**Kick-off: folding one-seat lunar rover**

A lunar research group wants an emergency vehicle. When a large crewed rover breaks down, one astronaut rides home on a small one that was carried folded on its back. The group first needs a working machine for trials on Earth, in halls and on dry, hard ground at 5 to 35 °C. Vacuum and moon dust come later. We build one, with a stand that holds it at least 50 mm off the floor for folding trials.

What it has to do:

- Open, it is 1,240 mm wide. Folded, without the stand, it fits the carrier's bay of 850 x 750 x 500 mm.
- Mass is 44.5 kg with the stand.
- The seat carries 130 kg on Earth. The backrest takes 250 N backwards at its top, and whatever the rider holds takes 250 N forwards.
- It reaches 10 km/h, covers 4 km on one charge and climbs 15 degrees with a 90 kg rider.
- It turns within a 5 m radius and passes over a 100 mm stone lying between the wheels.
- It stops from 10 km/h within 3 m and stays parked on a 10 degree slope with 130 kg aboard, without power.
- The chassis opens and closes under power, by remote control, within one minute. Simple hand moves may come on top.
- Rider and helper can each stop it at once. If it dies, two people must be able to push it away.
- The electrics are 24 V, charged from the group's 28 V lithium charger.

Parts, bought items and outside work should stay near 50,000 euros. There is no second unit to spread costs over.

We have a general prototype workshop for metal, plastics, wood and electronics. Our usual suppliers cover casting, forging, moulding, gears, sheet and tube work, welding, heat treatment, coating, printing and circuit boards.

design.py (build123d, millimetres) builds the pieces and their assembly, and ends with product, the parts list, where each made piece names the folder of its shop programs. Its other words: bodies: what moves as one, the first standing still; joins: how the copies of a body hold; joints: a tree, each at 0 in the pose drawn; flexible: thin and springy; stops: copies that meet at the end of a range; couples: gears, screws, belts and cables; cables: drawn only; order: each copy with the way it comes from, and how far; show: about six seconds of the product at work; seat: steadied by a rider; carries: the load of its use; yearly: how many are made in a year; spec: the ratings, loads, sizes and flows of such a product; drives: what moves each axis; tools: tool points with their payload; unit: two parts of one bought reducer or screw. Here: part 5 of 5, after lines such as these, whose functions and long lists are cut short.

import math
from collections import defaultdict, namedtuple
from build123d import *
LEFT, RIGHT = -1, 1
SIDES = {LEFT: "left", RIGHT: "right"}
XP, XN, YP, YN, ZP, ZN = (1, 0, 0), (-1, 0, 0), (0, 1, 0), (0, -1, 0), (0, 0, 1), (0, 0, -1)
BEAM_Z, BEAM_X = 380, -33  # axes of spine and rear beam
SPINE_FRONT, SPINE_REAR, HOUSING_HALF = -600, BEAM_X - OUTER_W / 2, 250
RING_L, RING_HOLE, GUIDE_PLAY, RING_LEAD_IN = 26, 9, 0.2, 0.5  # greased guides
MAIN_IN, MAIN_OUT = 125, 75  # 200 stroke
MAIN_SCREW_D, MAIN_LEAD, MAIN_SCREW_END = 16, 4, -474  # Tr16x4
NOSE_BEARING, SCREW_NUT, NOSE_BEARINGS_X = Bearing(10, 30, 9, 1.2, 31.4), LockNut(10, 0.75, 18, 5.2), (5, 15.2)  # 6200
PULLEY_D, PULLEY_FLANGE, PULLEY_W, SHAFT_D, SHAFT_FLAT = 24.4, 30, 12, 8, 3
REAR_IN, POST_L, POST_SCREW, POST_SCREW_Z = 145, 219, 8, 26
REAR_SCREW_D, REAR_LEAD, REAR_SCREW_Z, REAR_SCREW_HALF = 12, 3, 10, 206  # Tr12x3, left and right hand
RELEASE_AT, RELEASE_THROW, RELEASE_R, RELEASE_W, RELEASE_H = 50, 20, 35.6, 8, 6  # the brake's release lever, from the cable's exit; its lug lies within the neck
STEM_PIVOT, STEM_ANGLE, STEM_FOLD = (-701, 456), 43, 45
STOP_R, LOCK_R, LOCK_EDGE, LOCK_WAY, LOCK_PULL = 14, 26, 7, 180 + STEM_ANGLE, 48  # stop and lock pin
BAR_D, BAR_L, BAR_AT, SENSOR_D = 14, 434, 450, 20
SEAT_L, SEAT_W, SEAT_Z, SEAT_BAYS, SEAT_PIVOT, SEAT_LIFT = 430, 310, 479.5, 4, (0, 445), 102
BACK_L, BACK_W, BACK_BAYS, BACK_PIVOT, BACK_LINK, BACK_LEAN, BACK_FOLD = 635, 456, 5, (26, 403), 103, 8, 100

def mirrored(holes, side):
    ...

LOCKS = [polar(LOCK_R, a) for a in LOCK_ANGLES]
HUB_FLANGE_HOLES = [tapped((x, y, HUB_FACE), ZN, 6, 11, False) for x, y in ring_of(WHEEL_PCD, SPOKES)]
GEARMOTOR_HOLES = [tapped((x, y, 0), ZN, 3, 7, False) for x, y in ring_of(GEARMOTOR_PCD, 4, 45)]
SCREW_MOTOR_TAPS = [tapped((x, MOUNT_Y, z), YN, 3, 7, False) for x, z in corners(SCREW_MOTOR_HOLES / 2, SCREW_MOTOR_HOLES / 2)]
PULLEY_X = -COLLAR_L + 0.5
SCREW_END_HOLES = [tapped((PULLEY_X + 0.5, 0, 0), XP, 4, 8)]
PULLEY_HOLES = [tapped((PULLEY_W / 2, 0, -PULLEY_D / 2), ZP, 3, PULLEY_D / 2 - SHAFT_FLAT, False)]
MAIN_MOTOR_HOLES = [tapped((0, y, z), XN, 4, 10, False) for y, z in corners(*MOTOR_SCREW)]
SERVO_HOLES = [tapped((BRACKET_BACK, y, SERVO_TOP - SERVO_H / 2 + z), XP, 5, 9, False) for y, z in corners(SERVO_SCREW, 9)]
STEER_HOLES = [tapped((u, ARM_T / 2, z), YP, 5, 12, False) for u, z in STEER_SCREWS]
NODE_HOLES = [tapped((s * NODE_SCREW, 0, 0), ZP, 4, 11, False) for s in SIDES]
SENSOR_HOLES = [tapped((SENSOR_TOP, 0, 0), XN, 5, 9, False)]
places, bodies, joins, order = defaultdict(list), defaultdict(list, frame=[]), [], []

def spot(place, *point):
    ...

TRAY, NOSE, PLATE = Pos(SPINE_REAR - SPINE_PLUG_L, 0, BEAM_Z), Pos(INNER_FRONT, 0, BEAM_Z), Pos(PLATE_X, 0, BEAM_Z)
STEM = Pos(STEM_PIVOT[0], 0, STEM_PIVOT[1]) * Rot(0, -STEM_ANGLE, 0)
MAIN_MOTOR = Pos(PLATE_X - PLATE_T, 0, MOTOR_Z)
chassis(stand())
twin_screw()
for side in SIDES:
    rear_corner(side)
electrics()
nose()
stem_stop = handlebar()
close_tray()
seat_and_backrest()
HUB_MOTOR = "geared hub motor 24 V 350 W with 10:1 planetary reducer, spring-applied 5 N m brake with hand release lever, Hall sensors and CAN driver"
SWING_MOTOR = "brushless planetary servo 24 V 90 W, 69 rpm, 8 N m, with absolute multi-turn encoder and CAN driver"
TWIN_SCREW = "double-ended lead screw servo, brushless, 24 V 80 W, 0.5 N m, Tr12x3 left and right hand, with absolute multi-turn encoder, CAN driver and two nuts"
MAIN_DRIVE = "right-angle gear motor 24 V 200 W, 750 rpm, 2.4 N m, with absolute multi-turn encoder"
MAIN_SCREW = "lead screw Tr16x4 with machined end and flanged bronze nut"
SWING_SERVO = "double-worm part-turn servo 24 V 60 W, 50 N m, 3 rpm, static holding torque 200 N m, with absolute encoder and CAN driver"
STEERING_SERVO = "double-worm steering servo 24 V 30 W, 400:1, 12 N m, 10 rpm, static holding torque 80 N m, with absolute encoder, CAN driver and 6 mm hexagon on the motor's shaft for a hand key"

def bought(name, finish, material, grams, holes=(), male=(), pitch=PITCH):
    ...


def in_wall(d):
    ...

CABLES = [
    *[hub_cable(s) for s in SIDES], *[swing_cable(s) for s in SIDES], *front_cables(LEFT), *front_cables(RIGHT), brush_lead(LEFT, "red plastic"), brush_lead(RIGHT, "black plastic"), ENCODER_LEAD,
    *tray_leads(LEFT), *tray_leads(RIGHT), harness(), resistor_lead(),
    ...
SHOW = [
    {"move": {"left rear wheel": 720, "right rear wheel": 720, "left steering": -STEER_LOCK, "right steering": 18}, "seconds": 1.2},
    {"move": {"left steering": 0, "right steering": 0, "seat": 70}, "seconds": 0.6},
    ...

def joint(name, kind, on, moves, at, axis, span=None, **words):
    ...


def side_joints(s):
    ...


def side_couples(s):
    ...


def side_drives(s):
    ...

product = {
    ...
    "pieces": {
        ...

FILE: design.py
        "Planet carrier": bought(HUB_MOTOR, "steel", "steel", 262, HUB_FLANGE_HOLES),
        "Cross roller outer ring": bought(HUB_MOTOR, "steel", "steel", 45),
        "Cross roller inner ring": bought(HUB_MOTOR, "steel", "steel", 40),
        "Gearmotor": bought(SWING_MOTOR, "steel", "steel", 470, GEARMOTOR_HOLES),
        "Gearmotor shaft": bought(SWING_MOTOR, "steel", "steel", 15),
        "Screw motor": bought(TWIN_SCREW, "black paint", "aluminium", 400, SCREW_MOTOR_TAPS),
        "Twin screw": bought(TWIN_SCREW, "steel", "steel", 380),
        "Left flange nut": bought(TWIN_SCREW, "bronze", "bronze", 90),
        "Right flange nut": bought(TWIN_SCREW, "bronze", "bronze", 90),
        "Main gearbox": bought(MAIN_DRIVE, "dark grey paint", "aluminium", 420, MAIN_MOTOR_HOLES),
        "Main motor": bought(MAIN_DRIVE, "zinc steel", "steel", 360),
        "Main motor shaft": bought(MAIN_DRIVE, "steel", "steel", 20),
        "Main screw": bought(MAIN_SCREW, "steel", "steel", 330, SCREW_END_HOLES, male=[(10, (PULLEY_X + PULLEY_W, 0, 0), (NOSE_BEARINGS_X[0] + 3, 0, 0))], pitch={10: SCREW_NUT.pitch}),
        "Main nut": bought(MAIN_SCREW, "bronze", "bronze", 170),
        "Pulley": bought("timing pulley HTD 16-5M-09, 8 mm D bore", "aluminium", "aluminium", 16, PULLEY_HOLES),
        "Plain pulley": bought("timing pulley HTD 16-5M-09 without flanges, 8 mm D bore", "aluminium", "aluminium", 13),
        "Belt": bought("timing belt HTD 285-5M-09", "black rubber", "rubber", 10),
        "Swing servo": bought(SWING_SERVO, "dark grey paint", "aluminium", 720, SERVO_HOLES),
        "Swing motor": bought(SWING_SERVO, "zinc steel", "steel", 170),
        "Swing hub": bought(SWING_SERVO, "steel", "steel", 50),
        **{f"{n.title()} steering servo": bought(STEERING_SERVO, "dark grey paint", "aluminium", 320, mirrored(STEER_HOLES, s)) for s, n in SIDES.items()},
        "Steering motor": bought(STEERING_SERVO, "zinc steel", "steel", 140),
        "Steering hub": bought(STEERING_SERVO, "steel", "steel", 35),
        "Front driver": bought("DC motor driver and CAN junction box 24 V 15 A with two supply inputs and seven keyed sockets, six of them fused", "black paint", "aluminium", 90, NODE_HOLES),
        "Grip sensor": bought("two-axis grip force sensor with 14 mm eye and cross-drilled 16 mm spigot", "stainless steel", "stainless steel", 110, SENSOR_HOLES),
        "Battery": bought("lithium-ion battery 7S2P 25.2 V 9 Ah, 60 A out and 27 A in, with BMS, thermistor, keyed socket for switch and charger, and 40 A fuse", "blue plastic", "PVC", 1060),
        "Thermal pad": bought("self-adhesive thermal gap pad 1.5 mm", "grey rubber", "silicone", 30),
        "Foam strip": bought("self-adhesive EPDM foam strip 20 x 3", "black rubber", "foam", 1.5),
        "Main switch": bought("key switch 12 mm, 30 V 1 A", "stainless steel", "zinc", 12, **in_wall(12)),
        "Brake resistor": bought("aluminium-housed brake resistor 1 ohm, 300 W in free air, with thermal switch and sheathed silicone lead", "aluminium", "aluminium", 560),
        "Contactor": bought("power relay 24 V 40 A", "black plastic", "PA6", 30),
        "Stop button": bought("latching emergency stop button 16 mm, two break contacts, 24 V 3 A", "red plastic", "PA6", 15, **in_wall(16)),
        "Antenna": bought("stub antenna 2.4 GHz with bulkhead", "black plastic", "PA6", 8, **in_wall(6)),
        "Charge socket": bought("charge socket for an external 28 V 4 A lithium charger", "steel", "brass", 6, **in_wall(8))},
    "bodies": dict(bodies),
    "joins": joins,
    "joints": [
        joint("main slide", "slide", "frame", "nose", (SPINE_FRONT + RING_L, 0, BEAM_Z), XP, [-MAIN_OUT, MAIN_IN]),
        joint("main screw", "hinge", "nose", "main screw", spot(NOSE, NOSE_BEARINGS_X[1], 0, 0), XP),
        joint("main motor", "hinge", "nose", "main motor", spot(MAIN_MOTOR, 0, 0, 0), XP),
        joint("twin screw", "hinge", "frame", "twin screw", (BEAM_X, 0, BEAM_Z + REAR_SCREW_Z), YP),
        *side_joints(LEFT), *side_joints(RIGHT),
        joint("seat", "hinge", "frame", "seat", (SEAT_PIVOT[0], 0, SEAT_PIVOT[1]), YP, [0, SEAT_LIFT], holds_by="hand"),
        joint("backrest", "hinge", "frame", "backrest", (BACK_PIVOT[0], 0, BACK_PIVOT[1]), YN, [0, BACK_FOLD], after={"handlebar": STEM_FOLD}, holds_by="hand"),
        joint("handlebar", "hinge", "nose", "stem", (STEM_PIVOT[0], 0, STEM_PIVOT[1]), YP, [0, STEM_FOLD], after={"seat": SEAT_LIFT, "lock pin": LOCK_PULL}, holds_by=["Lock pin-1", "Stem heel-1"]),
        joint("lock pin", "slide", "nose", "lock pin", spot(STEM, LOCKS[0][0], 0, LOCKS[0][1]), YP, [0, LOCK_PULL], comes_out=True)],  # its two balls are not drawn
    "stops": [
        *[{"joint": "main slide", "at": at, "between": ["Inner beam-1", "Stop screw-3"]} for at in (-MAIN_OUT, MAIN_IN)],
        *[{"joint": f"{n} slide", "at": at, "between": [f"Sliding post-{1 + (s > 0)}", f"Stop screw-{1 + (s > 0)}"]} for s, n in SIDES.items() for at in (0, REAR_IN)],
        *[{"joint": f"{n} rear swing", "at": 0, "between": [f"Stop lug-{2 + s}", f"{n.title()} hinge block-1"]} for s, n in SIDES.items()],
        *[{"joint": f"{n} brake release", "at": at, "between": [f"Brake lever-{1 + (s > 0)}", f"Hub cover-{1 + (s > 0)}"]} for s, n in SIDES.items() for at in (0, RELEASE_THROW)],
        *[{"joint": "handlebar", "at": at, "between": ["Stem heel-1", stem_stop]} for at in (0, STEM_FOLD)],
        {"joint": "seat", "at": SEAT_LIFT, "between": ["Seat loop-1", "Seat bracket-1"]},
        {"joint": "seat", "at": 0, "between": ["Seat foot-1", "Spine-1"]},
        {"joint": "backrest", "at": 0, "between": ["Back link-1", "Dowel 10x28-1"]},
        {"joint": "backrest", "at": BACK_FOLD, "between": ["Back rung-3", "Seat loop-1"]}],
    "couples": [
        {"follows": "main screw", "drive": "main slide", "ratio": 360 / MAIN_LEAD, "between": ["Main screw-1", "Main nut-1"], "unit": True},
        {"follows": "main motor", "drive": "main screw", "between": ["Pulley-1", "Plain pulley-1"], "belt": "Belt-1"},
        {"follows": "twin screw", "drive": "left slide", "ratio": 360 / REAR_LEAD, "between": ["Twin screw-1", "Left flange nut-1"], "unit": True},
        {"follows": "right slide", "drive": "twin screw", "ratio": REAR_LEAD / 360, "between": ["Right flange nut-1", "Twin screw-1"], "unit": True},
        *side_couples(LEFT), *side_couples(RIGHT)],
    "drives": [
        {"joint": "main slide", "by": ["Main gearbox-1", "Main motor shaft-1"], "rated": 1200, "peak": 1800, "speed": 50},
        {"joint": "left slide", "by": ["Screw motor-1", "Twin screw-1"], "rated": 380, "peak": 750, "speed": 50},
        *side_drives(LEFT), *side_drives(RIGHT)],
    "tools": [{"on": "Seat bar-1", "at": [-SEAT_L / 2, 0, SEAT_Z], "payload_kg": 130}],
    "carries": [{"on": ["Seat bar-1", "Seat loop-1", *[f"Seat rung-{k + 1}" for k in range(len(places["Seat rung"]))]], "newtons": 1275}],
    "cables": CABLES,
    "order": order,
    "show": SHOW,
    "spec": {"grams": 44500, "size": [None, 1240, None], "volts": 24,
             "loads": [{"on": "Back loop-1", "newtons": 250, "way": XP, "at": spot(places["Back loop"][0], BACK_L, 0, 0)},
                       {"on": "Handlebar-1", "newtons": 250, "way": XN, "at": spot(STEM, BAR_AT, 0, 0)}]},
}
